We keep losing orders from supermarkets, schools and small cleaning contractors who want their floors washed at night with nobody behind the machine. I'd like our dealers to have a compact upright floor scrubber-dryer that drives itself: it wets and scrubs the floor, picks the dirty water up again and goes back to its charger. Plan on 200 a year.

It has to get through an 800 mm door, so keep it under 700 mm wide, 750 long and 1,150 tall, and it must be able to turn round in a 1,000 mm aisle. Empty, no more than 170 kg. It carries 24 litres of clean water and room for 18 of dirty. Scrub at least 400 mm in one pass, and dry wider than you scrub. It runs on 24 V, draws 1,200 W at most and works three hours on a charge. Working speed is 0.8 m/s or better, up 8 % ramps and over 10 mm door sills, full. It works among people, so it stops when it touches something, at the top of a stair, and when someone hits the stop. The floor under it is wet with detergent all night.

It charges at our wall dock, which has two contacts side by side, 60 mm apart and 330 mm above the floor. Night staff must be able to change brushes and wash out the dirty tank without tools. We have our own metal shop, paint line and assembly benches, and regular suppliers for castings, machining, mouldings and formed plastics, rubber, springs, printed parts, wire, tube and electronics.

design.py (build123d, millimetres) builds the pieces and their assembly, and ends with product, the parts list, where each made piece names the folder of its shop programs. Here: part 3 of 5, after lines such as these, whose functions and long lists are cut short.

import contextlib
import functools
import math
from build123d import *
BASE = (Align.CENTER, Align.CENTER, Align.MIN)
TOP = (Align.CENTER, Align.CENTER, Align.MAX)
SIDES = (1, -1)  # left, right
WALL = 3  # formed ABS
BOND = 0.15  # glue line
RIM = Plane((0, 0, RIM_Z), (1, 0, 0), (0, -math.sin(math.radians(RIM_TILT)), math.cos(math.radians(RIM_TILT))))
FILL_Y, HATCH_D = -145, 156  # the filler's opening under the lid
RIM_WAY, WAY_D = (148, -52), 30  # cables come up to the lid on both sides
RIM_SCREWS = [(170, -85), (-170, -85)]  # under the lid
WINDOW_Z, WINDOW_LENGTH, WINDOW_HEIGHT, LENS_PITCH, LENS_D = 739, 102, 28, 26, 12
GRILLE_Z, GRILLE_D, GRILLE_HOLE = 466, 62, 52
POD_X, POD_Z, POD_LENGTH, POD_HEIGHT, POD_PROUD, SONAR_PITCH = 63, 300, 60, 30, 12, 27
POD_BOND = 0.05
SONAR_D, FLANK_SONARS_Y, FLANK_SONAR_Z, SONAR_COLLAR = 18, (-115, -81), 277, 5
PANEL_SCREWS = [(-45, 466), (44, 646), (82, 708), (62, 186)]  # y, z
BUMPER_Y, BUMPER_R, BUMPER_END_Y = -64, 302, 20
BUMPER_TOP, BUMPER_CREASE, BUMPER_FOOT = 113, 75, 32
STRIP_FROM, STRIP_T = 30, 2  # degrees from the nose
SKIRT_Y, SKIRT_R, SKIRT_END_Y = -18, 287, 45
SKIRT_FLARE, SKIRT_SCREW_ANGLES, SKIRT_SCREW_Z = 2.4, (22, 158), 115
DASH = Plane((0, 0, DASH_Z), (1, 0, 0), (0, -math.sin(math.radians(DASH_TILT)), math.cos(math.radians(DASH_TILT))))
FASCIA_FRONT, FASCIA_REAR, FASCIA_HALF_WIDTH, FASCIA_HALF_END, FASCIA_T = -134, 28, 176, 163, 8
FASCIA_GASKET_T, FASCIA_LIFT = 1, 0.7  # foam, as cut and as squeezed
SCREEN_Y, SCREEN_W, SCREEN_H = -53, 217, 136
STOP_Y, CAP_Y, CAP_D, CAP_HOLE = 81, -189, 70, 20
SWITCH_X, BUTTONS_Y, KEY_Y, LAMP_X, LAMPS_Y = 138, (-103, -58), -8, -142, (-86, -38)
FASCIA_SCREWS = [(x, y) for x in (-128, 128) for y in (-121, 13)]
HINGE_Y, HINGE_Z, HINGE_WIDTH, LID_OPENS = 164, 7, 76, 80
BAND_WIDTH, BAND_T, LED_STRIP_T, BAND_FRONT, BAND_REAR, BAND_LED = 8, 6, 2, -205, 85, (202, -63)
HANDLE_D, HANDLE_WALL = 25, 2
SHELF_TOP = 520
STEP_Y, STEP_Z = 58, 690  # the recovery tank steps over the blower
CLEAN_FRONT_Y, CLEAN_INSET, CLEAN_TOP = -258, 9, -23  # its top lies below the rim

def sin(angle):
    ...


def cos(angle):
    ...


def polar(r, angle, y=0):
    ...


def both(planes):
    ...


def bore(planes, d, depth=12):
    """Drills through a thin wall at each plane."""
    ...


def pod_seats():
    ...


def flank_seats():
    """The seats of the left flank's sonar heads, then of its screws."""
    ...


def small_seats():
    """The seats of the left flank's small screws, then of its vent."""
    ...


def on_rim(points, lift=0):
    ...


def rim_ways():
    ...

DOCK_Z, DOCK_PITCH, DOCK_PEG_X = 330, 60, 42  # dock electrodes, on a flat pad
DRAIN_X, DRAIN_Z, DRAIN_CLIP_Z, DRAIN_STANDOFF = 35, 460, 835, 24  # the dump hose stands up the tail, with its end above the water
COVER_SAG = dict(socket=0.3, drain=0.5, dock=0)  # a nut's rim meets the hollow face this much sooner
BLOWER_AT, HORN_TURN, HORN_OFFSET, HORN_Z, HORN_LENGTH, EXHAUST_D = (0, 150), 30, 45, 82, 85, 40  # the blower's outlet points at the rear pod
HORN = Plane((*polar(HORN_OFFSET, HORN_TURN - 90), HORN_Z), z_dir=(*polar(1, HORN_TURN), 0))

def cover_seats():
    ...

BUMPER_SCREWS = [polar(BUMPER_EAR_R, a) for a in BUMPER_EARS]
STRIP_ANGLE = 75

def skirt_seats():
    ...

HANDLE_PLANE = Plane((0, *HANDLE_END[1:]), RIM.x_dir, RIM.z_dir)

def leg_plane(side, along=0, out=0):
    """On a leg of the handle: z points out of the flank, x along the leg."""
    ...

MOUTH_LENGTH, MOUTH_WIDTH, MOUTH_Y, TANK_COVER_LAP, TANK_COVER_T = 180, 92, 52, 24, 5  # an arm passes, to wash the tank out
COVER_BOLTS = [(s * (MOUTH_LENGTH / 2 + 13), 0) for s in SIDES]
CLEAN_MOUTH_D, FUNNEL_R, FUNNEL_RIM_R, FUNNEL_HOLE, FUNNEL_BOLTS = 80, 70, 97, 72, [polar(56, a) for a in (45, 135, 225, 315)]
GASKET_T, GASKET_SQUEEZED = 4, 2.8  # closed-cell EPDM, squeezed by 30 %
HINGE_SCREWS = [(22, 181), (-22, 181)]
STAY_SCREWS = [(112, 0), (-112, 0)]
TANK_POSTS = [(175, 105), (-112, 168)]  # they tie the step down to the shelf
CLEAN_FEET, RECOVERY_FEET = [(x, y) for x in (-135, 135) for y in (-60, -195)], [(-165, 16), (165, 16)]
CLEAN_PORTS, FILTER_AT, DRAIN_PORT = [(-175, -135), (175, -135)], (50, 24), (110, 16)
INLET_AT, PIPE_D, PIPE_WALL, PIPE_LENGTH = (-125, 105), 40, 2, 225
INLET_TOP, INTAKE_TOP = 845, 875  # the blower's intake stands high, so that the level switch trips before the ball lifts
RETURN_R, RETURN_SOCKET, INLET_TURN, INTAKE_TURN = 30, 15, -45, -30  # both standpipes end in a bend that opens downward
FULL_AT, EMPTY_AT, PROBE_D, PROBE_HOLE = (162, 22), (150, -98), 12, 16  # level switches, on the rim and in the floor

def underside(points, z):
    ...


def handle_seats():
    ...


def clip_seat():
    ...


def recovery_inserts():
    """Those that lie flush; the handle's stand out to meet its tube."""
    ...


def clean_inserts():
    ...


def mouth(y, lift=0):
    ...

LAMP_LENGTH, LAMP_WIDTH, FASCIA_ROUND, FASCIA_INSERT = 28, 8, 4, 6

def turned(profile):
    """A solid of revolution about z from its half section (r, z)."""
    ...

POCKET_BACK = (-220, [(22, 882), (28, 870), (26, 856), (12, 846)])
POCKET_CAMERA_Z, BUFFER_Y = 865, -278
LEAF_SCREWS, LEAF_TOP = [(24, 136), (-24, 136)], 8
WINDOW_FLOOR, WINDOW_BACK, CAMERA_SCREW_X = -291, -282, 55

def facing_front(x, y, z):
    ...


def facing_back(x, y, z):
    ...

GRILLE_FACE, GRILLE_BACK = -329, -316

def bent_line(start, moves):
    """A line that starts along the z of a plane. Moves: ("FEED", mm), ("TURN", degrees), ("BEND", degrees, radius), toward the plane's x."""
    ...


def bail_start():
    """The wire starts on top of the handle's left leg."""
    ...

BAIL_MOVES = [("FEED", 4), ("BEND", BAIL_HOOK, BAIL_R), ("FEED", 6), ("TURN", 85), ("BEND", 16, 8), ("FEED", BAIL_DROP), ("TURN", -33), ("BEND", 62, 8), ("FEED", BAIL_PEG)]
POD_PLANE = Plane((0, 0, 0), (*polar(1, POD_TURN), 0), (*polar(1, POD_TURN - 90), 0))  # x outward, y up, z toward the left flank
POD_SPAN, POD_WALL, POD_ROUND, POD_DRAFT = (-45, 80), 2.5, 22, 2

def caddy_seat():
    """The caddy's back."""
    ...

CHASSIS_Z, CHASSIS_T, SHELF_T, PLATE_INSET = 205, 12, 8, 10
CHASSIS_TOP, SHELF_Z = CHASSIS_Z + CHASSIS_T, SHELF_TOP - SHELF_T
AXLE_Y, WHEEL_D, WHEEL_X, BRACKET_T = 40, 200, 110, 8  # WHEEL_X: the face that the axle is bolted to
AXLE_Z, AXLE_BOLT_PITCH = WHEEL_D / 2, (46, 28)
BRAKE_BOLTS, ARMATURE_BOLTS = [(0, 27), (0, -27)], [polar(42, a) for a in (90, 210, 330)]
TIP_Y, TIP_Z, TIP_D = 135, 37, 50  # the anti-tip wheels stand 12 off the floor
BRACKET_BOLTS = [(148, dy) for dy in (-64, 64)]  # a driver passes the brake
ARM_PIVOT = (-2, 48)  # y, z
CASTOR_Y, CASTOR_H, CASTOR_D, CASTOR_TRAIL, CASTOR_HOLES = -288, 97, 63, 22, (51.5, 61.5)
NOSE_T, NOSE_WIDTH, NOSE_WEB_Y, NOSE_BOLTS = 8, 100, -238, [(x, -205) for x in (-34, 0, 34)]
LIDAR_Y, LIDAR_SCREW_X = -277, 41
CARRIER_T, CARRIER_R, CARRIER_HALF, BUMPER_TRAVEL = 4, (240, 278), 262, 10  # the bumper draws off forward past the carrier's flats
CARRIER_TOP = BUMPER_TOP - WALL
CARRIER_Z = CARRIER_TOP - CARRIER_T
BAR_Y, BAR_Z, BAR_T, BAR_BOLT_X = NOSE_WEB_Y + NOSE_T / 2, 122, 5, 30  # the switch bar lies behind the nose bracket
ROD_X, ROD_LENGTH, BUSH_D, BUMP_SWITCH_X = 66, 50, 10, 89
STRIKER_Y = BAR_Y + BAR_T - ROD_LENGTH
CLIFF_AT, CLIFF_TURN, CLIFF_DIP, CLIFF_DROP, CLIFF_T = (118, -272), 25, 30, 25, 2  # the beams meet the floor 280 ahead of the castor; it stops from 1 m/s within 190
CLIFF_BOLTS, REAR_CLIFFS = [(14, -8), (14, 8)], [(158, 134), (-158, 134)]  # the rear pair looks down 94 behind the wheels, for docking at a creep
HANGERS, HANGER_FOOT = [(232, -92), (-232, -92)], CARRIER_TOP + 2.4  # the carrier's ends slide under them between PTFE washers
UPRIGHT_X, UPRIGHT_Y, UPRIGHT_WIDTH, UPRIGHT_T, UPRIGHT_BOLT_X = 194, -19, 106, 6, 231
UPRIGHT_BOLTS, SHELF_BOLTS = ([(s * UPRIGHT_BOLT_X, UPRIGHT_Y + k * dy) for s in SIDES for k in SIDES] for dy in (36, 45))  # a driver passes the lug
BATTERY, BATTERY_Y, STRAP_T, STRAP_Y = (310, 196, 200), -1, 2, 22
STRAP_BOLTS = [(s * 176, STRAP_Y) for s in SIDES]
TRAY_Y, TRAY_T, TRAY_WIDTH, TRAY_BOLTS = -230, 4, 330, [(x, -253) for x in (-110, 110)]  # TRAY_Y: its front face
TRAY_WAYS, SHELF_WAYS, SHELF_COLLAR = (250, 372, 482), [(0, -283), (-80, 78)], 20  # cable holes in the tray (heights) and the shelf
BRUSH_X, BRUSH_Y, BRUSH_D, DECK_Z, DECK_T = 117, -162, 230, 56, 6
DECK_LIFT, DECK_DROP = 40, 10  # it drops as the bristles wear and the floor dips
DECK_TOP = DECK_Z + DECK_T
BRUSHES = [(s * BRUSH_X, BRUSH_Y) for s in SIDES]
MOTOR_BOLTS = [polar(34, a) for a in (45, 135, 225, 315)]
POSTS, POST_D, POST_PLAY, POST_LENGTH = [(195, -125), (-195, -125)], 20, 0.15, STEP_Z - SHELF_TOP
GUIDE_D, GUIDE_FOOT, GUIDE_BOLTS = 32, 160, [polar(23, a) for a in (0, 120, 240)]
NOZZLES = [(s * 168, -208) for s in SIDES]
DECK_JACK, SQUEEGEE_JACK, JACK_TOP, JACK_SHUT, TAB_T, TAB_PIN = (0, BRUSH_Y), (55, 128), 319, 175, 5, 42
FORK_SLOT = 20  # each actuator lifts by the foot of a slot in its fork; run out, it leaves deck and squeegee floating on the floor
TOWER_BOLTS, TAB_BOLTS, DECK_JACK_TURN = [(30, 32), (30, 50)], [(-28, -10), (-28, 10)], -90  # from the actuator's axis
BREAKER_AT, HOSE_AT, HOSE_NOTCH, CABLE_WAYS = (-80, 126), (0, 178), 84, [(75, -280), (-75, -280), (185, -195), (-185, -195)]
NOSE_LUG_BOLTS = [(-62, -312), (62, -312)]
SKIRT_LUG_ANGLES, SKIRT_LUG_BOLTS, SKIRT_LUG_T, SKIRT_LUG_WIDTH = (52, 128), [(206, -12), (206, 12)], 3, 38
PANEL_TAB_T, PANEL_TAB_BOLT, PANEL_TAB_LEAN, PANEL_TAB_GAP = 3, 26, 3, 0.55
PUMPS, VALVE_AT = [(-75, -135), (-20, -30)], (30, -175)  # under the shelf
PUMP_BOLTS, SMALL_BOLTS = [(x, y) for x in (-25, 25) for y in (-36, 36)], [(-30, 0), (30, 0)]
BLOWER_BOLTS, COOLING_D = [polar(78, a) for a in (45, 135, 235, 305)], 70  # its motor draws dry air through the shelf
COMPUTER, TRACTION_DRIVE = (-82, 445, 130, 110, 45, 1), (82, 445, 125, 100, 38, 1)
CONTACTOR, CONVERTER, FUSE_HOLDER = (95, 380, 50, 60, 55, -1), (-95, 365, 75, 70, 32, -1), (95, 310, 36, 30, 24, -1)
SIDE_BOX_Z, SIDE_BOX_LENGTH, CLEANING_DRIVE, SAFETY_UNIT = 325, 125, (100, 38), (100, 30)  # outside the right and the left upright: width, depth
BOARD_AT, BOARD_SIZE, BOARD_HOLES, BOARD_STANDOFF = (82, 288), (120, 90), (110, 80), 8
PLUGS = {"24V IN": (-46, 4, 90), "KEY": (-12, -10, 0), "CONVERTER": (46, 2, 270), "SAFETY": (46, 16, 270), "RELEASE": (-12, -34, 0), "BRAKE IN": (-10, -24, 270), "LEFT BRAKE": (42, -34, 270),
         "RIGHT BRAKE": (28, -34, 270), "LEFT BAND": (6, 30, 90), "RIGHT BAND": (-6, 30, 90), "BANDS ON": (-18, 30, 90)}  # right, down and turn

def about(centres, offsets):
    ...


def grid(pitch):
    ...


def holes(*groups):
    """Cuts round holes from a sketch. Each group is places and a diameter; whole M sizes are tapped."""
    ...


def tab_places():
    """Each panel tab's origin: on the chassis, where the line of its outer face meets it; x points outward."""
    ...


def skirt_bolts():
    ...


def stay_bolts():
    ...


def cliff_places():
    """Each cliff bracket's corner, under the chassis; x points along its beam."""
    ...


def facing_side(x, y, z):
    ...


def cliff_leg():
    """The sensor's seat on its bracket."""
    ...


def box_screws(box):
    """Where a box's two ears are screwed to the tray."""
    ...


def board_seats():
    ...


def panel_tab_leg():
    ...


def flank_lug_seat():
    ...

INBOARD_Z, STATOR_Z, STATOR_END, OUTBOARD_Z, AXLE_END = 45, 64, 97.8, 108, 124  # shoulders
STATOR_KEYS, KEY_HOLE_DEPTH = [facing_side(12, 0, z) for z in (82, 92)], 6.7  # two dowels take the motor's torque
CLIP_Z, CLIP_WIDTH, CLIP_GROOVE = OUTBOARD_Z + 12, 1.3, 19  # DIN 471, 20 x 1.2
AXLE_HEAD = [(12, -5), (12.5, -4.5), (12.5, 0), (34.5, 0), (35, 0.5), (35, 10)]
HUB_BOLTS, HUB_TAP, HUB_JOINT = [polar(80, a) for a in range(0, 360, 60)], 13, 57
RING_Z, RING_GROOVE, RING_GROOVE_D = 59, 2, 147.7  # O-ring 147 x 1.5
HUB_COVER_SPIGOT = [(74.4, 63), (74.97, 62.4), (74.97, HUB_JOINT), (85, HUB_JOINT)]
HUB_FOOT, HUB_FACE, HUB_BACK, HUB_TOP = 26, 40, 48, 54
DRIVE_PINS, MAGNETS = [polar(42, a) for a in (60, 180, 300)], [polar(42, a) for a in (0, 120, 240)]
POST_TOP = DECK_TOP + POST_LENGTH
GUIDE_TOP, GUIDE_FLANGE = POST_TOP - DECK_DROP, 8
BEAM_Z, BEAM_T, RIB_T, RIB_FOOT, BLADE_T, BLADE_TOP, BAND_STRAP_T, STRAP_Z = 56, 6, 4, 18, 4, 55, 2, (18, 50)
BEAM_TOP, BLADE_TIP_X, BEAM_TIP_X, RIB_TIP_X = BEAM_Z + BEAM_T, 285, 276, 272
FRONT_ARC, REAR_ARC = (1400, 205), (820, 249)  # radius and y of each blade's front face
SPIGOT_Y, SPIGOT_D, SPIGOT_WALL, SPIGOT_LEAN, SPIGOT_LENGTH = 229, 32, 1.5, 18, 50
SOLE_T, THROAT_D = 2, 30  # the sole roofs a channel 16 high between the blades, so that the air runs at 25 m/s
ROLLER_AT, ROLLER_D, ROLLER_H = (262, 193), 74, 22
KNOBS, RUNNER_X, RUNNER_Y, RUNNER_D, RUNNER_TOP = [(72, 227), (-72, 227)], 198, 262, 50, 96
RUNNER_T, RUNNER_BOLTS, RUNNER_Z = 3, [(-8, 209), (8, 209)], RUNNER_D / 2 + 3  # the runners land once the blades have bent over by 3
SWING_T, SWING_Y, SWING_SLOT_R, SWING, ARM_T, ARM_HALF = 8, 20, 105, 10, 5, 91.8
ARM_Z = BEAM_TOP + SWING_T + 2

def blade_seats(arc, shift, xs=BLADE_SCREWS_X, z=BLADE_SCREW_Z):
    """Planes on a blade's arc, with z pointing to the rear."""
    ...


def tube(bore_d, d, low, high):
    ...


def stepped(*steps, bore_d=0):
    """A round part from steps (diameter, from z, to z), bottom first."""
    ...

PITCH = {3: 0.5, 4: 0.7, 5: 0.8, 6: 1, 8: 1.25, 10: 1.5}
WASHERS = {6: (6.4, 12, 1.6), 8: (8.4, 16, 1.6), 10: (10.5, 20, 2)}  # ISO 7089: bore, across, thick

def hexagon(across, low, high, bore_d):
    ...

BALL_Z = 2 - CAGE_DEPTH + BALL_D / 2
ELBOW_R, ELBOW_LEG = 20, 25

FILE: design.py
def make_level_switch(length):
    return stepped((PROBE_D - 1, -length, 25 - length), (6, 25 - length, -10), (PROBE_D, -10, 2), (20, 2, 7))


def make_switch_seal():
    return stepped((PROBE_HOLE + 0.5, -8, 0), (24, 0, 2), bore_d=PROBE_D - 0.4)


def make_nozzle():
    with BuildPart() as nozzle:
        add([hexagon(12, 0, 4, 5), stepped((8, -DECK_T, 0), (9, 0, 18), (10, 18, 24), bore_d=5)])
    return nozzle.part


def make_sonar():
    return turned([(0, -10), (SONAR_D / 2 - 0.05, -10), (SONAR_D / 2 - 0.05, 0), (10, 0), (9.4, 1), (7.5, 1), (7.5, 0.6), (0, 0.6)])


def make_flank_sonar():
    """A bright ring round a sunken face."""
    return turned([(0, -10), (SONAR_D / 2 - 0.05, -10), (SONAR_D / 2 - 0.05, 0), (9.6, 0), (9, 1.5), (6.5, 1.5), (5.5, -3), (0, -3)])


def make_sonar_collar():
    return turned([(SONAR_D / 2, 0), (13, 0), (10, SONAR_COLLAR), (SONAR_D / 2, SONAR_COLLAR)])


def panel_part(d, deep, flange, high):
    """A switch or socket with a threaded barrel; its flange lies on z = 0."""
    return turned([(0, -deep), (d / 2, -deep), (d / 2, 0), (flange / 2, 0), (flange / 2, high - 1), (flange / 2 - 1, high), (0, high)])


def make_stop_body():
    return turned([(0, -27), (11, -27), (11, 0), (28, 0), (28, 2), (22, 6), (14.2, 6), (14.2, 1), (0, 1)])


def make_battery():
    with BuildPart() as battery:
        Box(*BATTERY, align=BASE)
        fillet(battery.edges().filter_by(Axis.Z), 8)
        fillet(battery.edges().group_by(Axis.Z)[-1], 4)
        with Locations(*[(x, -75, BATTERY[2]) for x in (-130, -95)]):
            Cylinder(8, 14, align=BASE)
    return battery.part


def make_lidar():
    with BuildPart() as lidar:
        with BuildSketch():
            RectangleRounded(96, 50, 6)
            holes(([(s * LIDAR_SCREW_X, 0) for s in SIDES], 4.5))
        extrude(amount=4)
        add(stepped((50, 4, 8), (62, 8, 28), (58, 28, 56), (62, 56, 68)))
    return lidar.part


def make_screen():
    with BuildPart() as screen:
        Box(SCREEN_W + 14, SCREEN_H + 14, 11, align=TOP)
        fillet(screen.edges().filter_by(Axis.Z), 5)
        with Locations(*[(x - math.copysign(4, x), y - SCREEN_Y, -WALL - 1) for x, y in FASCIA_SCREWS]):
            Box(20, 12, 2)
        bore([(x, y - SCREEN_Y) for x, y in FASCIA_SCREWS], 4.5)
    return screen.part


def make_stop_head():
    return turned([(0, 1), (14, 1), (14, 10), (19, 11), (19, 16), (16.5, 19), (0, 20)])


def make_key():
    with BuildPart() as key:
        with BuildSketch(Plane.XZ):
            with Locations((0, 22)):
                RectangleRounded(18, 22, 4)
        extrude(amount=2.5, both=True)
        with Locations((0, 0, 4)):
            Box(6, 2, 8, align=BASE)
    return key.part


def make_status_lamp():
    with BuildPart() as lamp:
        with BuildSketch():
            SlotOverall(LAMP_LENGTH - 0.2, LAMP_WIDTH - 0.2)
        extrude(amount=FASCIA_T + 0.6)
        Cylinder(3, 10, align=TOP)
    return lamp.part


def make_depth_camera():
    with BuildPart() as camera:
        Box(92, 25, 20, align=TOP)
        Box(2 * CAMERA_SCREW_X + 10, 12, 2, align=TOP)
        bore([(s * CAMERA_SCREW_X, 0) for s in SIDES], 3.2)
    return camera.part


def make_lens():
    length = WINDOW_BACK - WINDOW_FLOOR
    return turned([(0, 0), (LENS_D / 2, 0), (LENS_D / 2, length + 1), (4.5, length + 3), (2, length + 4), (0, length + 4)])


def make_top_camera():
    with BuildPart() as camera:
        Box(26, 26, 14, align=TOP)
        Cylinder(7, 6, align=BASE)
    return camera.part


def make_dock_block():
    with BuildPart() as block:
        with BuildSketch():
            RectangleRounded(DOCK_PITCH + 50, 50, 8)
        extrude(amount=12)
        Cylinder(11, 16, align=TOP)
        with Locations((DOCK_PEG_X, 0)):
            Cylinder(3, 6, align=TOP)
    return block.part


def make_dock_plate():
    with BuildPart() as plate:
        Box(40, 36, 2, align=BASE)
    return plate.part


KNUCKLE, HINGE_AXIS = 30, Axis((0, HINGE_Y, HINGE_Z), (1, 0, 0))


def make_hinge_base():
    with BuildPart() as leaf:
        with Locations((0, HINGE_Y + 7, 0)):
            Box(HINGE_WIDTH - 8, 18, 3, align=(Align.CENTER, Align.MIN, Align.MIN))
        for s in SIDES:
            with Locations((s * (KNUCKLE / 2 + 9.7), HINGE_Y, 0)):
                Box(18.6, 8, 5, align=(Align.CENTER, Align.MIN, Align.MIN))
            with Locations(facing_side(s * (KNUCKLE / 2 + 9.7), HINGE_Y, HINGE_Z)):
                Cylinder(6, 18.6)
        with Locations(facing_side(0, HINGE_Y, HINGE_Z)):
            Cylinder(3, KNUCKLE + 2)
        bore(HINGE_SCREWS, 6.6)
    return leaf.part


def make_hinge_leaf():
    with BuildPart() as leaf:
        with Locations((0, LEAF_SCREWS[0][1], LEAF_TOP)):
            Box(HINGE_WIDTH - 8, 20, 3, align=TOP)
            Box(KNUCKLE, HINGE_Y - LEAF_SCREWS[0][1], 3, align=(Align.CENTER, Align.MIN, Align.MAX))
        with Locations(facing_side(0, HINGE_Y, HINGE_Z)):
            Cylinder(6, KNUCKLE)
        add(Solid.make_box(20, 13, 4, Plane((-10, HINGE_Y, 3))).rotate(HINGE_AXIS, LID_OPENS))  # lands on the base when the lid is open
        bore([facing_side(0, HINGE_Y, HINGE_Z)], 6, 20)
        bore([(x, y, LEAF_TOP) for x, y in LEAF_SCREWS], 5.5)
    return leaf.part


def make_encoder_head():
    with BuildPart() as head:
        with Locations((0, -33, 67)):
            Box(24, 14, 7, align=BASE)
    return head.part


def make_cliff_sensor():
    with BuildPart() as sensor:
        add([tube(0, 12, -20, 0), hexagon(15, 0, 5, 0)])
        bore([(s * 3, 0, 5) for s in SIDES], 4, 1)
    return sensor.part


def make_bump_switch():
    with BuildPart() as switch:
        add([tube(0, 12, -12, 0), hexagon(15, 0, 4, 0), tube(0, 13, 4, 32)])
        bore([(0, 0, 32)], 6.1, 24.05)
    return switch.part


def make_switch_plunger():
    tip = BAR_Y - STRIKER_Y
    return turned([(0, 8 + BUMPER_TRAVEL), (3, 8 + BUMPER_TRAVEL), (3, tip - 1), (2, tip), (0, tip)])


def make_clinch_nut():
    return stepped((8.7, -0.9, 0), (11, 0, 4), bore_d=6)


def make_dowel(length):
    return turned([(0, 0), (2.4, 0), (3, 0.6), (3, length - 0.6), (2.4, length), (0, length)])


# ---------------------------------------------------------------- where each copy goes, in the order of assembly
UP, DOWN, AHEAD, ASTERN = (0, 0, 1), (0, 0, -1), (0, -1, 0), (0, 1, 0)
HERE, FLIP = Location(), Rot(180, 0, 0)
JACK_OUT = {"deck": DECK_LIFT, "squeegee": JACK_TOP - JACK_SHUT - ARM_Z - ARM_T - TAB_PIN}  # how far each rod is out
places, bodies, joins, order = {}, {"frame": []}, [], []
benches = [(order, "frame")]


def xyz(vector):
    return [round(v, 4) for v in Vector(vector)]


def last(name):
    return f"{name}-{len(places[name])}"


def put(name, *spots, way=UP, travel=60, body=None, unit=False, **holds):
    """Fits copies of a piece. `way` is where each comes from, in its own frame; `unit`: in one step with the piece before; holds: join=the other piece."""
    steps, on = benches[-1]
    for spot in spots or [HERE]:
        spot = spot.location if isinstance(spot, Plane) else spot
        places.setdefault(name, []).append(spot)
        bodies.setdefault(body or on, []).append(last(name))
        joins.extend([last(name), last(other), kind] for kind, other in holds.items())
        source = xyz((spot * Pos(way)).position - spot.position)
        if unit or steps and steps[-1].get("from") == source and steps[-1]["put"][-1] == f"{name}-{len(places[name]) - 1}":
            steps[-1]["put"].append(last(name))
        else:
            steps.append({"put": [last(name)], **({"from": source, "travel": travel} if steps else {})})


@contextlib.contextmanager
def aside(name, way, travel, body=None):
    """What is fitted within is built on a bench, and goes in as one."""
    benches.append(([], body or benches[-1][1]))
    yield
    steps = benches.pop()[0]
    benches[-1][0].extend([{"group": name, "steps": steps}, {"put": ["@" + name], "from": xyz(way), "travel": travel}])


def above(points, z, on=HERE):
    return [on * Pos(x, y, z) for x, y in points]


def below(points, z, on=HERE):
    return [on * Pos(x, y, z) * FLIP for x, y in points]


def screw(size, spots, **words):
    put(size, *spots, travel=float(size.rpartition("x")[2]) + 4, **words)


def cover_screw(size, spots):
    """On a washer, which spreads its 1 N m over the plastic; thread lock keeps it."""
    spots = [p.location if isinstance(p, Plane) else p for p in spots]
    d = int(size.partition(" M")[2][0])
    put(f"Washer M{d}", *spots, travel=12)
    screw(size, [p * Pos(0, 0, WASHERS[d][2]) for p in spots])


def fit_wheel(side, hand):
    """Two screws hold the whole unit to the chassis. All its screws are set with thread lock. Without the circlip and the hub's screws, everything draws off the axle."""
    hub, wheel = facing_side(side * WHEEL_X, AXLE_Y, AXLE_Z).location * Rot(0 if side > 0 else 180, 0, 0), hand + " wheel"
    inward = Location((side * WHEEL_X, *ARM_PIVOT), (0, -side * 90, 0))
    with aside(wheel + " unit", (side, 0, 0), 220):
        put("Axle", hub)
        put("Cable gland", hub * Pos(0, 0, AXLE_HEAD[0][1]) * FLIP, travel=12)
        put("Brake shim", hub * Pos(0, 0, AXLE_HEAD[-1][1]), travel=120)
        put("Brake magnet", hub, travel=120)
        put("Brake armature", hub, unit=True, body=wheel)
        screw("Cap screw M6x20", below(BRAKE_BOLTS, 0, hub))
        put("Brake cover", hub, press="Brake magnet")
        with aside(hand + " hub cover", (side, 0, 0), 100, wheel):
            put("Hub cover", hub)
            put("Inboard bearing outer", hub * Pos(0, 0, INBOARD_Z), way=DOWN, press="Hub cover")
            put("Inboard bearing inner", hub * Pos(0, 0, INBOARD_Z), unit=True, body="frame")
            put("Shaft seal", hub * Pos(0, 0, 34), way=DOWN, press="Hub cover")
            put("Encoder ring", hub, glue="Hub cover")
            put("O-ring", hub * Pos(0, 0, RING_Z + RING_GROOVE / 2), travel=12)
        screw("Button screw M5x20", above(ARMATURE_BOLTS, HUB_COVER_SPIGOT[0][1], hub), body=wheel)
        put("Key pin", *[hub * p.offset(-7).location for p in STATOR_KEYS], travel=20)
        with aside(hand + " stator", (side, 0, 0), 70):
            put("Wheel stator", hub)
            put("Encoder head", hub, way=DOWN, glue="Wheel stator")
        put("Stator spacer", hub * Pos(0, 0, STATOR_END), travel=40)
        with aside(hand + " hub shell", (side, 0, 0), 70, wheel):
            put("Hub shell", hub)
            put("Wheel rotor", hub, way=DOWN, glue="Hub shell")
            put("Tyre", hub, travel=70, glue="Hub shell")
            put("Outboard bearing outer", hub * Pos(0, 0, OUTBOARD_Z), press="Hub shell")
            put("Outboard bearing inner", hub * Pos(0, 0, OUTBOARD_Z), unit=True, body="frame")
        screw("Cap screw M5x16", below(HUB_BOLTS, 52, hub), body=wheel)
        put("Circlip", hub * Pos(0, 0, CLIP_Z), snap="Axle")
        put("Hub cap", hub, body=wheel, press="Hub shell")
        with aside(hand + " bracket", (-side, 0, 0), 90):
            put(hand.title() + " bracket", Pos(0, AXLE_Y, 0))
            put("Pivot sleeve", inward * Pos(0, 0, BRACKET_T), travel=20)
            screw("Cap screw M8x20", [inward * FLIP])
            put("Spacer", inward * Pos(0, 0, BRACKET_T), travel=30)
        screw("Cap screw M8x16", below(grid(AXLE_BOLT_PITCH), -BRACKET_T, hub))
    put("Cap screw M8x16", *below([(side * x, AXLE_Y + dy) for x, dy in BRACKET_BOLTS], CHASSIS_Z - BRACKET_T), travel=220)


def fit_anti_tip_wheels():
    for side, hand in zip(SIDES, ("left", "right")):
        tail = Location((side * WHEEL_X, TIP_Y, TIP_Z), (0, side * 90, 0))
        put("Anti-tip wheel", tail * Pos(0, 0, 12.5), way=ASTERN, body=hand + " anti-tip wheel")
        put("Shoulder screw 10x25", tail * Pos(0, 0, 25), travel=42)
        put("Thin nut M8", tail * Pos(0, 0, -BRACKET_T) * FLIP, travel=12)


def fit_nose():
    castor = Pos(0, CASTOR_Y, CASTOR_H)
    with aside("nose", DOWN, 220):
        put("Nose bracket")
        put("Castor plate", castor, way=DOWN)
        put("Castor fork", castor, unit=True, body="castor fork")
        put("Castor wheel", facing_side(0, CASTOR_Y + CASTOR_TRAIL, CASTOR_D / 2), unit=True, body="castor wheel")
        put("Washer M8", *below(grid(CASTOR_HOLES), -3, castor), travel=12)
        screw("Button screw M8x12", below(grid(CASTOR_HOLES), -4.6, castor))
        put("Lidar", Pos(0, LIDAR_Y, CASTOR_H + NOSE_T), travel=120)
        screw("Cap screw M4x10", above([(s * LIDAR_SCREW_X, LIDAR_Y) for s in SIDES], CASTOR_H + NOSE_T + 4))
        with aside("switch bar", ASTERN, 80):
            put("Switch bar", facing_back(0, BAR_Y, BAR_Z))
            put("Rod bush", *[facing_front(s * ROD_X, BAR_Y, BAR_Z) for s in SIDES], travel=12, press="Switch bar")
            for s, hand in zip(SIDES, ("left", "right")):
                put("Bumper switch", facing_front(s * BUMP_SWITCH_X, BAR_Y, BAR_Z), travel=20)
                put("Switch plunger", facing_front(s * BUMP_SWITCH_X, BAR_Y, BAR_Z), unit=True, body=hand + " plunger")
                put("Panel nut M12", facing_back(s * BUMP_SWITCH_X, BAR_Y + BAR_T, BAR_Z), travel=12)
        screw("Cap screw M6x12", [facing_back(s * BAR_BOLT_X, BAR_Y + BAR_T, BAR_Z) for s in SIDES])
    screw("Cap screw M8x16", below(NOSE_BOLTS, CHASSIS_Z - NOSE_T))


def fit_cliff_sensors():
    for k, place in enumerate(cliff_places(), 1):
        with aside(f"cliff sensor {k}", DOWN, 80):
            put("Cliff bracket", place)
            put("Cliff sensor", place * cliff_leg().location, travel=30)
            put("Panel nut M12", place * cliff_leg().offset(-CLIFF_T).location * FLIP, travel=24)
        screw("Button screw M5x10", below(CLIFF_BOLTS, -CLIFF_T, place))
    put("Cliff sensor", *below(REAR_CLIFFS, CHASSIS_Z), travel=30)
    put("Panel nut M12", *above(REAR_CLIFFS, CHASSIS_TOP), travel=12)


def fit_carrier():
    """It rides on two rods and under the hangers. After 2 mm the switches open; from the 0.15 m/s at which it nears an obstacle, the robot stops within the other 8."""
    rods = [s * ROD_X for s in SIDES]
    with aside("carrier", AHEAD, 300, "bumper"):
        put("Bumper carrier")
        put("Thrust washer", *above(HANGERS, CARRIER_TOP), body="frame")
    put("Bumper spring", *[facing_back(x, STRIKER_Y, BAR_Z) for x in rods], way=(0, 1, 0), travel=24, body="bumper")
    put("Shoulder screw 8x50", *[facing_back(x, BAR_Y + BAR_T, BAR_Z) for x in rods], travel=65, body="bumper")
    put("Lock nut M6", *[facing_front(x, STRIKER_Y - CARRIER_T, BAR_Z) for x in rods], travel=12, body="bumper")
    put("Thrust washer", *below(HANGERS, CARRIER_Z))
    put("Washer M10", *below(HANGERS, CARRIER_Z - 1.6))
    put("Shoulder screw 10x10", *below(HANGERS, HANGER_FOOT - 10))


def fit_deck():
    jack = Location((*DECK_JACK, 0), (0, 0, DECK_JACK_TURN))
    with aside("deck", DOWN, 320, "deck"):
        put("Deck", Pos(0, 0, DECK_Z))
        fit_actuator("deck", jack, DECK_TOP)
        for hand, centre in zip(("left", "right"), BRUSHES):
            axis, brush = Pos(centre), hand + " brush"
            put("Brush gearmotor", axis * Pos(0, 0, DECK_TOP))
            put("Brush shaft", axis, unit=True, body=brush)
            screw("Button screw M6x16", below(MOTOR_BOLTS, DECK_Z, axis))
            with aside(brush + " hub", DOWN, 50, brush):
                put("Brush hub", axis)
                put("Drive pin", *below(DRIVE_PINS, HUB_BACK, axis), press="Brush hub")
                put("Magnet", *above(MAGNETS, HUB_FACE, axis), glue="Brush hub")
            put("Large washer", axis * Pos(0, 0, HUB_FOOT) * FLIP, body=brush)
            screw("Cap screw M8x20", below([centre], HUB_FOOT - 1.5), body=brush)
        put("Post", *above(POSTS, DECK_TOP))
        screw("Cap screw M8x20", below(POSTS, DECK_Z))
        put("Deck spring", *above(POSTS, DECK_TOP), travel=200)
        put("Nozzle", *above(NOZZLES, DECK_TOP), travel=20)
    put("Large washer", *above(POSTS, POST_TOP), body="deck")
    screw("Cap screw M8x16", above(POSTS, POST_TOP + 1.5), body="deck")
    fit_tower("deck", jack)


def fit_pin(axis, z, body):
    put("Shoulder screw 8x20", axis * Pos(-10, 0, z) * Rot(0, -90, 0), body=body)
    put("Lock nut M6", axis * Pos(10, 0, z) * Rot(0, 90, 0), body=body)

def fit_actuator(load, axis, base, motor_turn=0):
    """Onto the load that it lifts."""
    put("Lift tab", axis * Pos(0, 0, base))
    put("Pin bush", axis * facing_side(0, 0, base + TAB_PIN).location, travel=12, press="Lift tab")
    screw("Button screw M5x10", above(TAB_BOLTS, base + TAB_T, axis))
    put("Actuator case", axis * Location((0, 0, JACK_TOP), (0, 0, motor_turn)), travel=240, body=load + " actuator")
    put("Actuator rod", axis * Pos(0, 0, JACK_TOP - JACK_OUT[load]), unit=True, body=load + " rod")
    fit_pin(axis, base + TAB_PIN, load + " pin")


def fit_tower(load, axis):
    put("Actuator tower", axis * Pos(0, 0, CHASSIS_TOP), travel=120)
    screw("Cap screw M6x12", above(TOWER_BOLTS, CHASSIS_TOP + TAB_T, axis))
    fit_pin(axis, JACK_TOP, load + " actuator")


def fit_squeegee_arm():
    jack, pivots = Pos(SQUEEGEE_JACK), [(0, SWING_Y), (0, SWING_Y + SWING_SLOT_R)]
    with aside("squeegee arm", DOWN, 320, "squeegee arm"):
        put("Squeegee arm")
        fit_actuator("squeegee", jack, ARM_Z + ARM_T, 180)
        put("Thrust washer", *below(pivots, ARM_Z))
        put("Swing plate", Pos(0, 0, BEAM_TOP), way=DOWN, body="squeegee")
        put("Shoulder screw 10x10", *below(pivots, BEAM_TOP))
        put("Nut M8", *above(pivots, ARM_Z + ARM_T))
    fit_tower("squeegee", jack)


def fit_squeegee():
    with aside("squeegee", DOWN, 130, "squeegee"):
        put("Beam", Pos(0, 0, BEAM_Z))
        put("Spigot", Location((0, SPIGOT_Y, BEAM_TOP), (SPIGOT_LEAN, 0, 0)), weld="Beam")
        put("Throat", Pos(0, SPIGOT_Y, 0), way=DOWN, weld="Beam")
        for end in ("Front", "Rear"):
            put(end + " rib", way=DOWN, weld="Beam")
        put("Sole", Pos(0, 0, RIB_FOOT - SOLE_T), way=DOWN, weld="Throat")
        joins.extend([last("Sole"), last(end + " rib"), "weld"] for end in ("Front", "Rear"))
        for end, arc, way, shift in (("Front", FRONT_ARC, AHEAD, -BAND_STRAP_T), ("Rear", REAR_ARC, ASTERN, BLADE_T + BAND_STRAP_T)):
            put(end + " blade", way=way)
            put(end + " strap", way=way)
            screw("Button screw M4x10", [p.offset(0.01).location * (FLIP * Pos(0, 0, 0.02) if way == AHEAD else HERE) for p in blade_seats(arc, shift)])
        for side, hand in zip(SIDES, ("left", "right")):
            runner, roller = Pos(side * RUNNER_X, 0, 0), Pos(side * ROLLER_AT[0], ROLLER_AT[1], BEAM_TOP + 2.8)
            put("Runner bracket", runner)
            screw("Button screw M5x8", above(RUNNER_BOLTS, BEAM_TOP + RUNNER_T, runner))
            put("Runner fork", runner * Pos(0, RUNNER_Y, RUNNER_TOP), way=DOWN, travel=100)
            put("Runner wheel", facing_side(side * RUNNER_X, RUNNER_Y, RUNNER_Z), unit=True, body=hand + " runner")
            put("Lock nut M8", runner * Pos(0, RUNNER_Y, RUNNER_TOP))
            put("Roller hub", roller, body=hand + " roller")
            put("Roller tyre", roller, unit=True, body=hand + " roller")
            put("Shoulder screw 8x25", roller * Pos(0, 0, 22.2))
    put("Star knob", *above(KNOBS, BEAM_TOP + SWING_T), travel=20, body="squeegee")


def fit_box(name, box):
    x, z, width, height, depth, face = box
    put(name, facing_front(x, TRAY_Y, z) if face > 0 else facing_back(x, TRAY_Y + TRAY_T, z))
    screw("Cap screw M4x8", [p.offset(3) for p in box_screws(box)])


def fit_power():
    """The battery comes out backward, once the rear cover, its strap, the breaker and the squeegee's actuator are off."""
    for k, tab in enumerate(tab_places(), 1):
        with aside(f"tab {k}", UP, 60):
            put("Panel tab", tab)
            put("Clinch nut M6", tab.location * panel_tab_leg().offset(-PANEL_TAB_T).location * FLIP, travel=12, press="Panel tab")
        screw("Button screw M5x12", above([(-PANEL_TAB_BOLT, 0)], PANEL_TAB_T, tab.location))
    put("Breaker", Pos(*BREAKER_AT, CHASSIS_TOP))
    screw("Button screw M5x12", above(about([BREAKER_AT], SMALL_BOLTS), CHASSIS_TOP + 3))
    put("Battery", Pos(0, BATTERY_Y, CHASSIS_TOP), travel=320)
    put("Battery strap", Pos(0, STRAP_Y, 0), travel=320)
    screw("Cap screw M6x12", above(STRAP_BOLTS, CHASSIS_TOP + STRAP_T))
    for side, hand in zip(SIDES, ("Left", "Right")):
        y, z = PANEL_SCREWS[0]
        inward = Location((side * (UPRIGHT_X + UPRIGHT_T), y, z), (0, -side * 90, 0))
        with aside(hand.lower() + " upright", UP, 320):
            put("Upright", Location((0, UPRIGHT_Y, 0), (0, 0, 90 - side * 90)))
            with aside(hand.lower() + " lug", (side, 0, 0), 100):
                put(hand + " lug")
                put("Insert M6", inward, both([flank_lug_seat()])[side < 0], press=hand + " lug")
            screw("Button screw M6x16", [inward * Pos(0, 0, UPRIGHT_T)])
    screw("Cap screw M8x16", above(UPRIGHT_BOLTS, CHASSIS_TOP + UPRIGHT_T))
    with aside("tray", UP, 320):
        put("Tray")
        put("Tray grommet", *[facing_back(0, TRAY_Y, z) for z in TRAY_WAYS], travel=20, press="Tray")
        fit_box("Contactor", CONTACTOR)
        fit_box("Converter", CONVERTER)
        fit_box("Fuse holder", FUSE_HOLDER)
    screw("Cap screw M6x12", above(TRAY_BOLTS, CHASSIS_TOP + TRAY_T))


def fit_bosses(tank, planes, boss="Tank boss"):
    for plane in planes:
        put(boss, plane, travel=24, weld=tank)
        put("Tank insert" if boss == "Tank boss" else "Handle insert", plane, unit=True)


def through_mouth(name, spot, first, **holds):
    """Goes in by the recovery tank's mouth; `first` is the move by which it leaves its place."""
    put(name, spot, **holds)
    step, across = benches[-1][0][-1], mouth(MOUTH_Y) - spot.position
    del step["from"], step["travel"]
    step["path"] = [[0, 0, first], xyz((across.X, across.Y, 0)), [0, 0, 260]]


def fit_recovery_tank():
    put("Recovery tank")
    fit_bosses("Recovery tank", recovery_inserts())
    fit_bosses("Recovery tank", handle_seats(), "Handle boss")
    put("Filter socket", *underside([FILTER_AT], SHELF_TOP), weld="Recovery tank")
    put("Drain barb", *underside([DRAIN_PORT], SHELF_TOP), weld="Recovery tank")
    put("Switch seal", *on_rim([FULL_AT]), travel=20, press="Recovery tank")
    put("Full switch", *on_rim([FULL_AT]), travel=170, press="Switch seal")
    for centre, z, turn, name in ((BLOWER_AT, INTAKE_TOP, INTAKE_TURN, "Strainer"), (INLET_AT, INLET_TOP, INLET_TURN, "Debris basket")):
        top = Location((*centre, z), (0, 0, turn))
        put("Grommet", Pos(*centre, STEP_Z), way=DOWN, travel=20, press="Recovery tank")
        put("Standpipe", Pos(*centre, z - PIPE_LENGTH), way=DOWN, travel=400, press="Grommet")
        through_mouth("Return bend", top * Pos(RETURN_R, 0), RETURN_SOCKET + 2, glue="Standpipe")
        through_mouth(name, top * Pos(2 * RETURN_R, 0), -RETURN_SOCKET - 2, press="Return bend")
        if name == "Strainer":
            put("Float ball", top * Pos(2 * RETURN_R, 0, BALL_Z), unit=True, body="float")
    put("Hose reducer", Pos(*INLET_AT, INLET_TOP - PIPE_LENGTH), way=DOWN, press="Standpipe")
    put("Water filter", Pos(*FILTER_AT, SHELF_TOP), travel=460, press="Filter socket")
    put("Post stud", *underside(TANK_POSTS, STEP_Z), travel=20)
    put("Post", *above(TANK_POSTS, SHELF_TOP), way=DOWN)


def fit_water():
    """The tanks are leak-tested, nested on the bench, and lowered onto the shelf together."""
    with aside("water works", UP, 500):
        put("Shelf")
        put("Shelf grommet", *above(SHELF_WAYS, SHELF_Z), travel=20, press="Shelf")
        for name, centres, bolts in (("Pump", PUMPS, PUMP_BOLTS), ("Water valve", [VALVE_AT], SMALL_BOLTS)):
            put(name, *below(centres, SHELF_Z))
            screw("Button screw M5x8", below(about(centres, bolts), SHELF_Z - 3))
        put("Blower", Pos(*BLOWER_AT, SHELF_TOP))
        screw("Button screw M6x10", above(about([BLOWER_AT], BLOWER_BOLTS), SHELF_TOP + 4))
        with aside("tanks", UP, 260):
            fit_recovery_tank()
            with aside("clean tank", AHEAD, 80):
                put("Clean tank")
                fit_bosses("Clean tank", clean_inserts())
                put("Hose barb", *underside(CLEAN_PORTS, SHELF_TOP), weld="Clean tank")
                put("Switch seal", *underside([EMPTY_AT], SHELF_TOP), travel=20, press="Clean tank")
                put("Empty switch", *underside([EMPTY_AT], SHELF_TOP), press="Switch seal")
                put("Standoff M6", *on_rim(RIM_SCREWS, CLEAN_TOP))
        screw("Button screw M6x16", below(RECOVERY_FEET + CLEAN_FEET, SHELF_Z))
        screw("Cap screw M8x20", below(TANK_POSTS, SHELF_Z))
        put("Drain elbow", Pos(*DRAIN_PORT, SHELF_TOP - 24), way=DOWN, press="Drain barb")
    screw("Cap screw M6x12", below(SHELF_BOLTS, SHELF_Z - UPRIGHT_T))
    screw("Button screw M6x10", below(TRAY_BOLTS, SHELF_Z - TRAY_T))


def side_box(side):
    """On an upright's outer face, with the socket ahead."""
    return Plane((side * (UPRIGHT_X + UPRIGHT_T), UPRIGHT_Y, SIDE_BOX_Z), (0, 0, -side), (side, 0, 0)).location


def fit_electronics():
    for name, box in (("Computer", COMPUTER), ("Traction drive", TRACTION_DRIVE)):
        fit_box(name, box)
    for side, name in zip(SIDES, ("Safety unit", "Cleaning drive")):
        put(name, side_box(side))
        screw("Cap screw M4x8", above([(s * (SIDE_BOX_LENGTH / 2 + 7), 0) for s in SIDES], 3, side_box(side)))
    put("Standoff M3", *board_seats())
    put("Distribution board", facing_front(BOARD_AT[0], TRAY_Y - BOARD_STANDOFF, BOARD_AT[1]))
    screw("Cap screw M3x6", [p.offset(BOARD_STANDOFF + 1.6) for p in board_seats()])


def tab_screws(tabs):
    """Square to each tab's leg, with the head on the panel."""
    return [(tab.location * panel_tab_leg().location) * Pos(0, 0, WALL + PANEL_TAB_GAP + 0.08) for tab in tabs]


def seam_tabs():
    left, right = (p.offset(-WALL - BOND).location for p in both(small_seats()[2:3]))
    return [left, right * Rot(0, 0, 180)]


def fit_covers():
    seats = cover_seats()
    with aside("rear cover", ASTERN, 220):
        put("Rear cover")
        put("Panel washer", *[p.offset(-WALL).location * FLIP for p in seats["screws"][1::2]], travel=20, glue="Rear cover")
        put("Exhaust grommet", seats["exhaust"][0].offset(-WALL - 0.6), way=DOWN, travel=20)
        put("Flank sonar", *seats["sonars"], glue="Rear cover")
        put("Seam tab", *seam_tabs(), way=DOWN, travel=20, glue="Rear cover")
        put("Rear pod", way=POD_PLANE.x_dir, travel=100, glue="Rear cover")
        for name, key, d in (("Charger socket", "socket", 24), ("Drain tap", "drain", 25), ("Dock block", "dock", 22)):
            put(name, *seats[key])
            if key == "dock":
                put("Dock electrode", *above([(s * DOCK_PITCH / 2, 0) for s in SIDES], 12, seats[key][0].location), unit=True, glue=name)  # moulded into the block as it is sold
            put(f"Panel nut M{d}", seats[key][0].offset(-WALL - COVER_SAG[key]).location * FLIP, travel=30)
    cover_screw("Button screw M6x16", seats["screws"][1::2])
    cover_screw("Button screw M6x12", tab_screws(tab_places()[2:]))
    put("Hose clip", clip_seat())
    screw("Button screw M6x12", [clip_seat().offset(3)])
    put("Drain plug", clip_seat().location * Pos(0, 9, DRAIN_STANDOFF) * Rot(-90, 0, 0), travel=60, clamp="Hose clip")
    with aside("front shell", AHEAD, 400):
        put("Front shell")
        put("Rim grommet", *[p.offset(-WALL) for p in rim_ways()], travel=20, press="Front shell")
        with aside("depth camera", ASTERN, 60):
            put("Window bezel", glue="Front shell")
            put("Depth camera", facing_front(0, WINDOW_BACK, WINDOW_Z), way=DOWN)
            put("Camera lens", *[facing_front(k * LENS_PITCH, WINDOW_BACK, WINDOW_Z) for k in (-1, 0, 1)], unit=True)
            screw("Tapping screw 2.9x9.5", [facing_back(s * CAMERA_SCREW_X, WINDOW_BACK + 2, WINDOW_Z) for s in SIDES])
        put("Grille", way=AHEAD, glue="Front shell")
        put("Speaker", facing_back(0, GRILLE_BACK, GRILLE_Z), glue="Grille")
        for pod in pod_seats():
            put("Sonar pod", pod.offset(POD_BOND), glue="Front shell")
            put("Sonar", *above([(s * SONAR_PITCH / 2, 0) for s in SIDES], POD_PROUD + POD_BOND, pod.location), glue="Sonar pod")
        with aside("nose lug", ASTERN, 60):
            put("Nose lug", glue="Front shell")
            put("Insert M5", *below(NOSE_LUG_BOLTS, CHASSIS_TOP), press="Nose lug")  # melted in, like all the brass inserts in lugs, fascia and hinge block
    put("Cap screw M5x20", *below(NOSE_LUG_BOLTS, CHASSIS_Z), travel=220)
    cover_screw("Button screw M6x12", on_rim(RIM_SCREWS))
    for k, (side, hand) in enumerate(zip(SIDES, ("Left", "Right"))):
        flank, small = (both(seats)[k * len(seats):] for seats in (flank_seats(), small_seats()))
        with aside(hand.lower() + " panel", (side, 0, 0), 120):
            put(hand + " panel")
            put("Panel washer", *[p.offset(-WALL).location * FLIP for p in flank[2:5] + small[:2]], travel=20, glue=hand + " panel")
            put(hand + " louvre", way=(side, 0, 0), glue=hand + " panel")
        for collar in (flank[0], flank[1].offset(0.9)):
            put("Sonar collar", collar, travel=20, glue=hand + " panel")
            put("Flank sonar", collar.offset(SONAR_COLLAR), travel=20, glue="Sonar collar")
        screw("Tapping screw 2.9x9.5", [*small[:2], small[2].offset(0.06)])
        cover_screw("Button screw M6x16", flank[2:5])
        cover_screw("Button screw M6x12", tab_screws(tab_places()[k:k + 1]))
        for name, low, t, under in (("LED strip", 0, LED_STRIP_T, "Front shell"), ("Light band", LED_STRIP_T, BAND_T, "LED strip")):
            put(name, RIM.location * (Pos(0, 0, low) if side > 0 else Location((0, 0, low + t), (0, 180, 0))), way=(0, 0, side), travel=30, glue=under)
    with aside("handle", HANDLE_PLANE.y_dir, 260):
        put("Handle")
        put("Tube plug", *[Plane(leg_plane(s).origin, z_dir=-leg_plane(s).x_dir) for s in SIDES], travel=20, press="Handle")
    screw("Button screw M6x35", [p.offset(HANDLE_D) for p in handle_seats()])
    with aside("caddy", leg_plane(1).z_dir, 150):
        put("Caddy")
        put("Bail", way=-(bent_line(bail_start(), BAIL_MOVES)[-1] % 1), glue="Caddy")
    cover_screw("Button screw M6x16", [caddy_seat().offset(POD_WALL)])


def fit_skirt():
    with aside("rear skirt", ASTERN, 260):
        put("Rear skirt", Pos(0, SKIRT_Y, 0))
        put("Skirt lug", *[Location((0, SKIRT_Y, 0), (0, 0, a)) for a in SKIRT_LUG_ANGLES], way=(-1, 0, 0), travel=90, glue="Rear skirt")
        put("Skirt stay", *[Location((0, SKIRT_Y, 0), (0, 0, a)) for a in SKIRT_SCREW_ANGLES], way=(-1, 0, 0), travel=90)
        screw("Button screw M4x8", [Pos(0, SKIRT_Y, 0) * p.location for p in skirt_seats()])
    screw("Button screw M5x12", below(skirt_bolts(), CHASSIS_Z - SKIRT_LUG_T))
    screw("Cap screw M5x16", above(stay_bolts(), CHASSIS_TOP))


def fit_bumper():
    """Without its four thumb screws, the bumper draws off forward; the brushes then pull down off the lifted deck."""
    with aside("bumper", AHEAD, 420, "bumper"):
        put("Bumper", Pos(0, BUMPER_Y, 0))
        put("Bumper lip", Location((0, BUMPER_Y, BUMPER_FOOT), (0, 180, 0)), glue="Bumper")
        put("Bumper strip", *[Location((0, BUMPER_Y, BUMPER_FOOT), (0, 0, s * (STRIP_FROM + STRIP_ANGLE / 2) - 90)) for s in SIDES], way=(1, 0, 0), glue="Bumper")
    screw("Thumb screw M5x8", above(about([(0, BUMPER_Y)], BUMPER_SCREWS), BUMPER_TOP), body="bumper")


def fit_lid():
    """Two wire stays come taut just before the hinge's stop, and take a hand's push off its screws."""
    put("Tank gasket", *on_rim([(0, MOUTH_Y)]))
    put("Tank cover", *on_rim([(0, MOUTH_Y)], GASKET_SQUEEZED))
    put("Thumb screw M6x16", *on_rim(about([(0, MOUTH_Y)], COVER_BOLTS), GASKET_SQUEEZED + TANK_COVER_T))
    filler, floor = [(0, FILL_Y)], CLEAN_TOP + GASKET_SQUEEZED
    put("Funnel gasket", *on_rim(filler, CLEAN_TOP))
    put("Funnel seal", *on_rim(filler), glue="Front shell")
    put("Funnel", *on_rim(filler, floor))
    cover_screw("Button screw M6x16", on_rim(about(filler, FUNNEL_BOLTS), floor + WALL))
    put("Fill cap", *on_rim(filler, floor + WALL), press="Funnel")
    put("Stay eye M6", *on_rim(STAY_SCREWS))
    screw("Button screw M6x10", on_rim(STAY_SCREWS, 1))
    dash = DASH.location
    with aside("lid", RIM.z_dir, 120, "lid"):
        put("Lid", RIM)
        with aside("top camera", -RIM.z_dir, 120):
            put("Camera pocket", glue="Lid")
            put("Top camera", facing_front(0, POCKET_BACK[0] + 3.5, POCKET_CAMERA_Z), way=DOWN, glue="Camera pocket")
            put("Buffer", *on_rim([(0, BUFFER_Y)], 3), way=DOWN, glue="Camera pocket")
        put("Lid cap", dash * Pos(0, CAP_Y), glue="Lid")
        put("Fascia gasket", dash)
        with aside("fascia", DASH.z_dir, 40):
            put("Fascia", dash * Pos(0, 0, FASCIA_LIFT))
            put("Insert M4", *below(FASCIA_SCREWS, FASCIA_LIFT, dash), press="Fascia")
            put("Status lamp", *above([(LAMP_X, y) for y in LAMPS_Y], FASCIA_LIFT, dash), glue="Fascia")
        put("Touchscreen", dash * Pos(0, SCREEN_Y), way=DOWN)
        screw("Button screw M4x10", below(FASCIA_SCREWS[::2], -WALL - 2, dash))
        put("Stay eye M4", *[spot * Rot(0, 0, -s * 90) for s, spot in zip(SIDES, below(FASCIA_SCREWS[1::2], -WALL - 2, dash))])
        screw("Button screw M4x12", below(FASCIA_SCREWS[1::2], -WALL - 3, dash))
        for name, head, d, spots, lift in (("Stop button", "Stop head", 22, [(0, STOP_Y)], 0), ("Key switch", "Key", 19, [(SWITCH_X, KEY_Y)], FASCIA_LIFT + FASCIA_T),
                                           ("Push button", None, 16, [(SWITCH_X, y) for y in BUTTONS_Y], FASCIA_LIFT + FASCIA_T)):
            put(name, *above(spots, lift, dash))
            if head:
                put(head, *above(spots, lift, dash), unit=True)
            put(f"Panel nut M{d}", *below(spots, -WALL, dash), travel=30)
        with aside("hinge block", -RIM.z_dir, 40):
            put("Hinge block", RIM, glue="Lid")
            put("Insert M5", *below(LEAF_SCREWS, LEAF_TOP, RIM.location), press="Hinge block")
        put("Hinge leaf", RIM, way=DOWN)
        put("Hinge base", RIM, unit=True, body="frame")
        screw("Button screw M5x10", below(LEAF_SCREWS, LEAF_TOP - 3, RIM.location))
    screw("Button screw M6x12", on_rim(HINGE_SCREWS, 3))


def fit_all():
    put("Chassis")
    put("Cable grommet", *above(CABLE_WAYS, CHASSIS_Z), way=DOWN, travel=20, press="Chassis")
    put("Edge trim", Pos(*HOSE_AT, CHASSIS_Z), way=ASTERN, press="Chassis")
    put("Guide", *above(POSTS, 0), way=DOWN, travel=80)
    screw("Cap screw M5x16", below(about(POSTS, GUIDE_BOLTS), CHASSIS_Z - GUIDE_FLANGE))
    put("Hanger", *above(HANGERS, HANGER_FOOT), way=DOWN)
    screw("Cap screw M8x25", above(HANGERS, CHASSIS_TOP))
    fit_cliff_sensors()
    fit_nose()
    fit_carrier()
    fit_deck()
    fit_squeegee_arm()
    fit_wheel(1, "left")
    fit_wheel(-1, "right")
    fit_skirt()
    fit_anti_tip_wheels()
    fit_power()
    fit_water()
    fit_electronics()
    fit_covers()
    fit_lid()
    fit_squeegee()
    for k, (hand, centre) in enumerate(zip(("left", "right"), BRUSHES)):
        put("Brush back", Pos(centre), way=DOWN, body=hand + " brush")
        put("Bristles", Pos(centre), unit=True, body=hand + " brush")
        joins.extend([last("Brush back"), f"Magnet-{3 * k + n}", "magnet"] for n in (1, 2, 3))
    fit_bumper()


def copies(name, piece):
    return [spot * piece for spot in places[name]]


def made(name, material, finish, *taps, **words):
    return {name: {"folder": name.lower().replace(" ", "_"), "material": material, "finish": finish, **({"threads": list(taps)} if taps else {}), **words}}


def bought(name, sold_as, material, finish, grams, *taps, **words):
    return {name: {"bought": sold_as, "material": material, "finish": finish, "grams": grams, **({"threads": list(taps)} if taps else {}), **words}}


def thread(male, d, start, end, at=(0, 0), pitch=None):
    return {"male": male, "d": d, "pitch": pitch or PITCH[d], "from": [*at, start], "to": [*at, end]}


def hinge(name, on, at, axis, moves=None, **words):
    return {"name": name, "type": "hinge", "on": on, "moves": moves or name, "at": xyz(at), "axis": xyz(axis), **words}


def slide(name, on, at, span, moves=None, axis=UP, **words):
    return {**hinge(name, on, at, axis, moves, **words), "type": "slide", "range": span}


def slot(load, at, pin):
    """A round pin in the slotted fork of an actuator."""
    return {**slide(load + " slot", load + " rod", at, {"slide": [0, FORK_SLOT]}, load + " pin", about=xyz(pin)), "type": "turn-slide"}


def cable(d, *points, finish="grey rubber"):
    """Points on the frame, or (body, point); each heads from the one before to the one after."""
    run = [p if isinstance(p[0], str) else ("frame", p) for p in (q if isinstance(q, tuple) else tuple(q) for q in points)]
    spots = [Vector(p) for body, p in run]
    legs = [(b - a).normalized() for a, b in zip(spots, spots[1:])]
    return {"d": d, "finish": finish, "through": [[body, xyz(p), xyz((a + b).normalized())] for (body, p), a, b in zip(run, legs[:1] + legs, legs + legs[-1:])]}


def at_rim(*point):
    return RIM.from_local_coords(point)


def at_dash(*point):
    return "lid", DASH.from_local_coords(point)


def pair(*points, d=1.4, offset=(1.25, 0, 0)):
    """Both leads of a circuit, side by side."""
    for s, finish in zip(SIDES, ("#b81c1c rubber", "black rubber")):
        lead = cable(d, *points, finish=finish)
        yield {**lead, "through": [[body, xyz(Vector(p) + Vector(offset) * s), way] for body, p, way in lead["through"]]}


def at_plug(name, aside_by=0):
    """The last two points of a cable that ends in a socket of the distribution board, between its two pins."""
    x, down, turn = PLUGS[name]
    dx, dz = polar(1.5 + aside_by, turn)
    return [(BOARD_AT[0] + x + dx, TRAY_Y - BOARD_STANDOFF - out, BOARD_AT[1] - down + dz) for out in (24, 4)]


def at_socket(box, across, plug=30):
    """The first two points of a cable that leaves a box on the tray's front: its socket, and the end of its plug."""
    x, z, width, height, depth, face = box
    return [(x + across, TRAY_Y - depth / 2 + 4, z - height / 2 - out) for out in (4, 4 + plug)]


def at_side(side, z, out=0):
    """The same for the safety unit (1) and the cleaning drive (-1)."""
    width, depth = SAFETY_UNIT if side > 0 else CLEANING_DRIVE
    return [(side * (UPRIGHT_X + UPRIGHT_T + depth / 2 - 4 + out), UPRIGHT_Y - width / 2 - ahead, z) for ahead in (4, 28)]


def loom(side, across, row, count=None):
    """One cable's place in the loom that climbs before the clean tank, comes up through the rim, and loops to the lid with slack for its swing."""
    x, y = RIM_WAY
    front = [(6, SHELF_WAYS[0][1], z) for z in (460, SHELF_Z - 8, SHELF_TOP + SHELF_COLLAR + 8)] + [(50, -272, 660), (76, -268, 745), (81, -263, 778)]
    rim = [at_rim(*p) for p in ((92, -245, -12), (112, -190, -12), (138, -110, -14), (x - 1, y - 20, -14), (x, y - 1, -1), (x - 1, y + 18, 12), (141, 15, 8), (137, 60, 7))]
    lid = [at_rim(*p) for p in ((119, 97, 11), (95, 97, 24), (84, 62, 30))]
    run = [("frame", p) for p in front + rim] + [("lid", p) for p in lid]
    return [(body, (side * (Vector(p).X + across), Vector(p).Y + row, Vector(p).Z - row)) for body, p in run[:count]]


def hoses():
    """Each end is held by a hose clamp or a moulded cuff, which isn't drawn"""
    pump, valve = SHELF_Z - 29, SHELF_Z - 50  # heights of their ports
    spigot = [("squeegee", (0, SPIGOT_Y - k * sin(SPIGOT_LEAN), BEAM_TOP + k * cos(SPIGOT_LEAN))) for k in (SPIGOT_LENGTH, SPIGOT_LENGTH + 15)]
    drain, exhaust, clip, clear = cover_seats()["drain"][0], cover_seats()["exhaust"][0], clip_seat(), "#c9ced2 plastic"
    horn, elbow = HORN.origin + Vector(*BLOWER_AT, SHELF_TOP), (DRAIN_PORT[0], DRAIN_PORT[1] + ELBOW_R + ELBOW_LEG, SHELF_TOP - 24 - ELBOW_R)
    yield cable(38, *spigot, (*HOSE_AT, CHASSIS_TOP), (-22, 165, 310), (-105, 125, 420), (*INLET_AT, SHELF_Z), (*INLET_AT, INLET_TOP - PIPE_LENGTH - 35), finish="black rubber")  # suction
    yield cable(EXHAUST_D, horn + HORN.z_dir * HORN_LENGTH, exhaust.offset(-22).origin, exhaust.offset(8).origin, finish="black rubber")  # exhaust, into the rear pod
    yield cable(30, elbow, (elbow[0] - 2, elbow[1] + 18, elbow[2]), (68, 143, 468), drain.offset(-46).origin, drain.offset(-34).origin, finish="black rubber")  # waste to the tail
    yield cable(30, *[drain.from_local_coords((0, up, DRAIN_STANDOFF)) for up in (40, 80)], (DRAIN_X, 268, 700), *[clip.from_local_coords((0, -down, DRAIN_STANDOFF)) for down in (70, 41)], finish="black rubber")  # dump hose
    for run in ([(*CLEAN_PORTS[0], 496), (-168, -150, 456), (-124, -200, 450), (-66, -213, 474), (-33, -177, pump)],  # tank to feed pump, which also empties it
                [(-33, -93, pump), (-12, -78, 470), (20, -88, 460), (30, -120, valve), (30, -147, valve)],  # feed pump to valve
                [(*FILTER_AT, 496), (62, 44, 446), (62, 100, 434), (35, 126, 460), (16, 96, 488), (22, 12, pump)],  # filter to recycling pump
                [(22, -72, pump), (35, -102, 481), (92, -146, 446), (156, -137, 464), (*CLEAN_PORTS[1], 496)]):  # recycling pump to tank
        yield cable(12, *run, finish=clear)
    for s, nozzle in zip(SIDES, NOZZLES):
        yield cable(12, (30 + s * 22, -199, valve), (30 + s * 50, -202, 452), (s * 135, -206, 432), (s * 183, -197, 370), (s * 185, -195, CHASSIS_TOP), (s * 191, -186, 181),
                    (s * 192, -184, 148), ("deck", (nozzle[0] + s * 4, nozzle[1] + 4, 102)), ("deck", (*nozzle, DECK_TOP + 24)), finish=clear)


def stays():
    for s, (x, y) in zip(SIDES, STAY_SCREWS):
        eye, under = FASCIA_SCREWS[-1], -WALL - 4.2
        yield cable(2, at_rim(x, y - 17, 2.2), at_rim(x + s, y - 50, 7), at_rim(s * 134, -92, 24), at_dash(s * 158, -86, -24), at_dash(s * 158, 0, -13), at_dash(s * (eye[0] + 15), eye[1], under), finish="stainless steel")
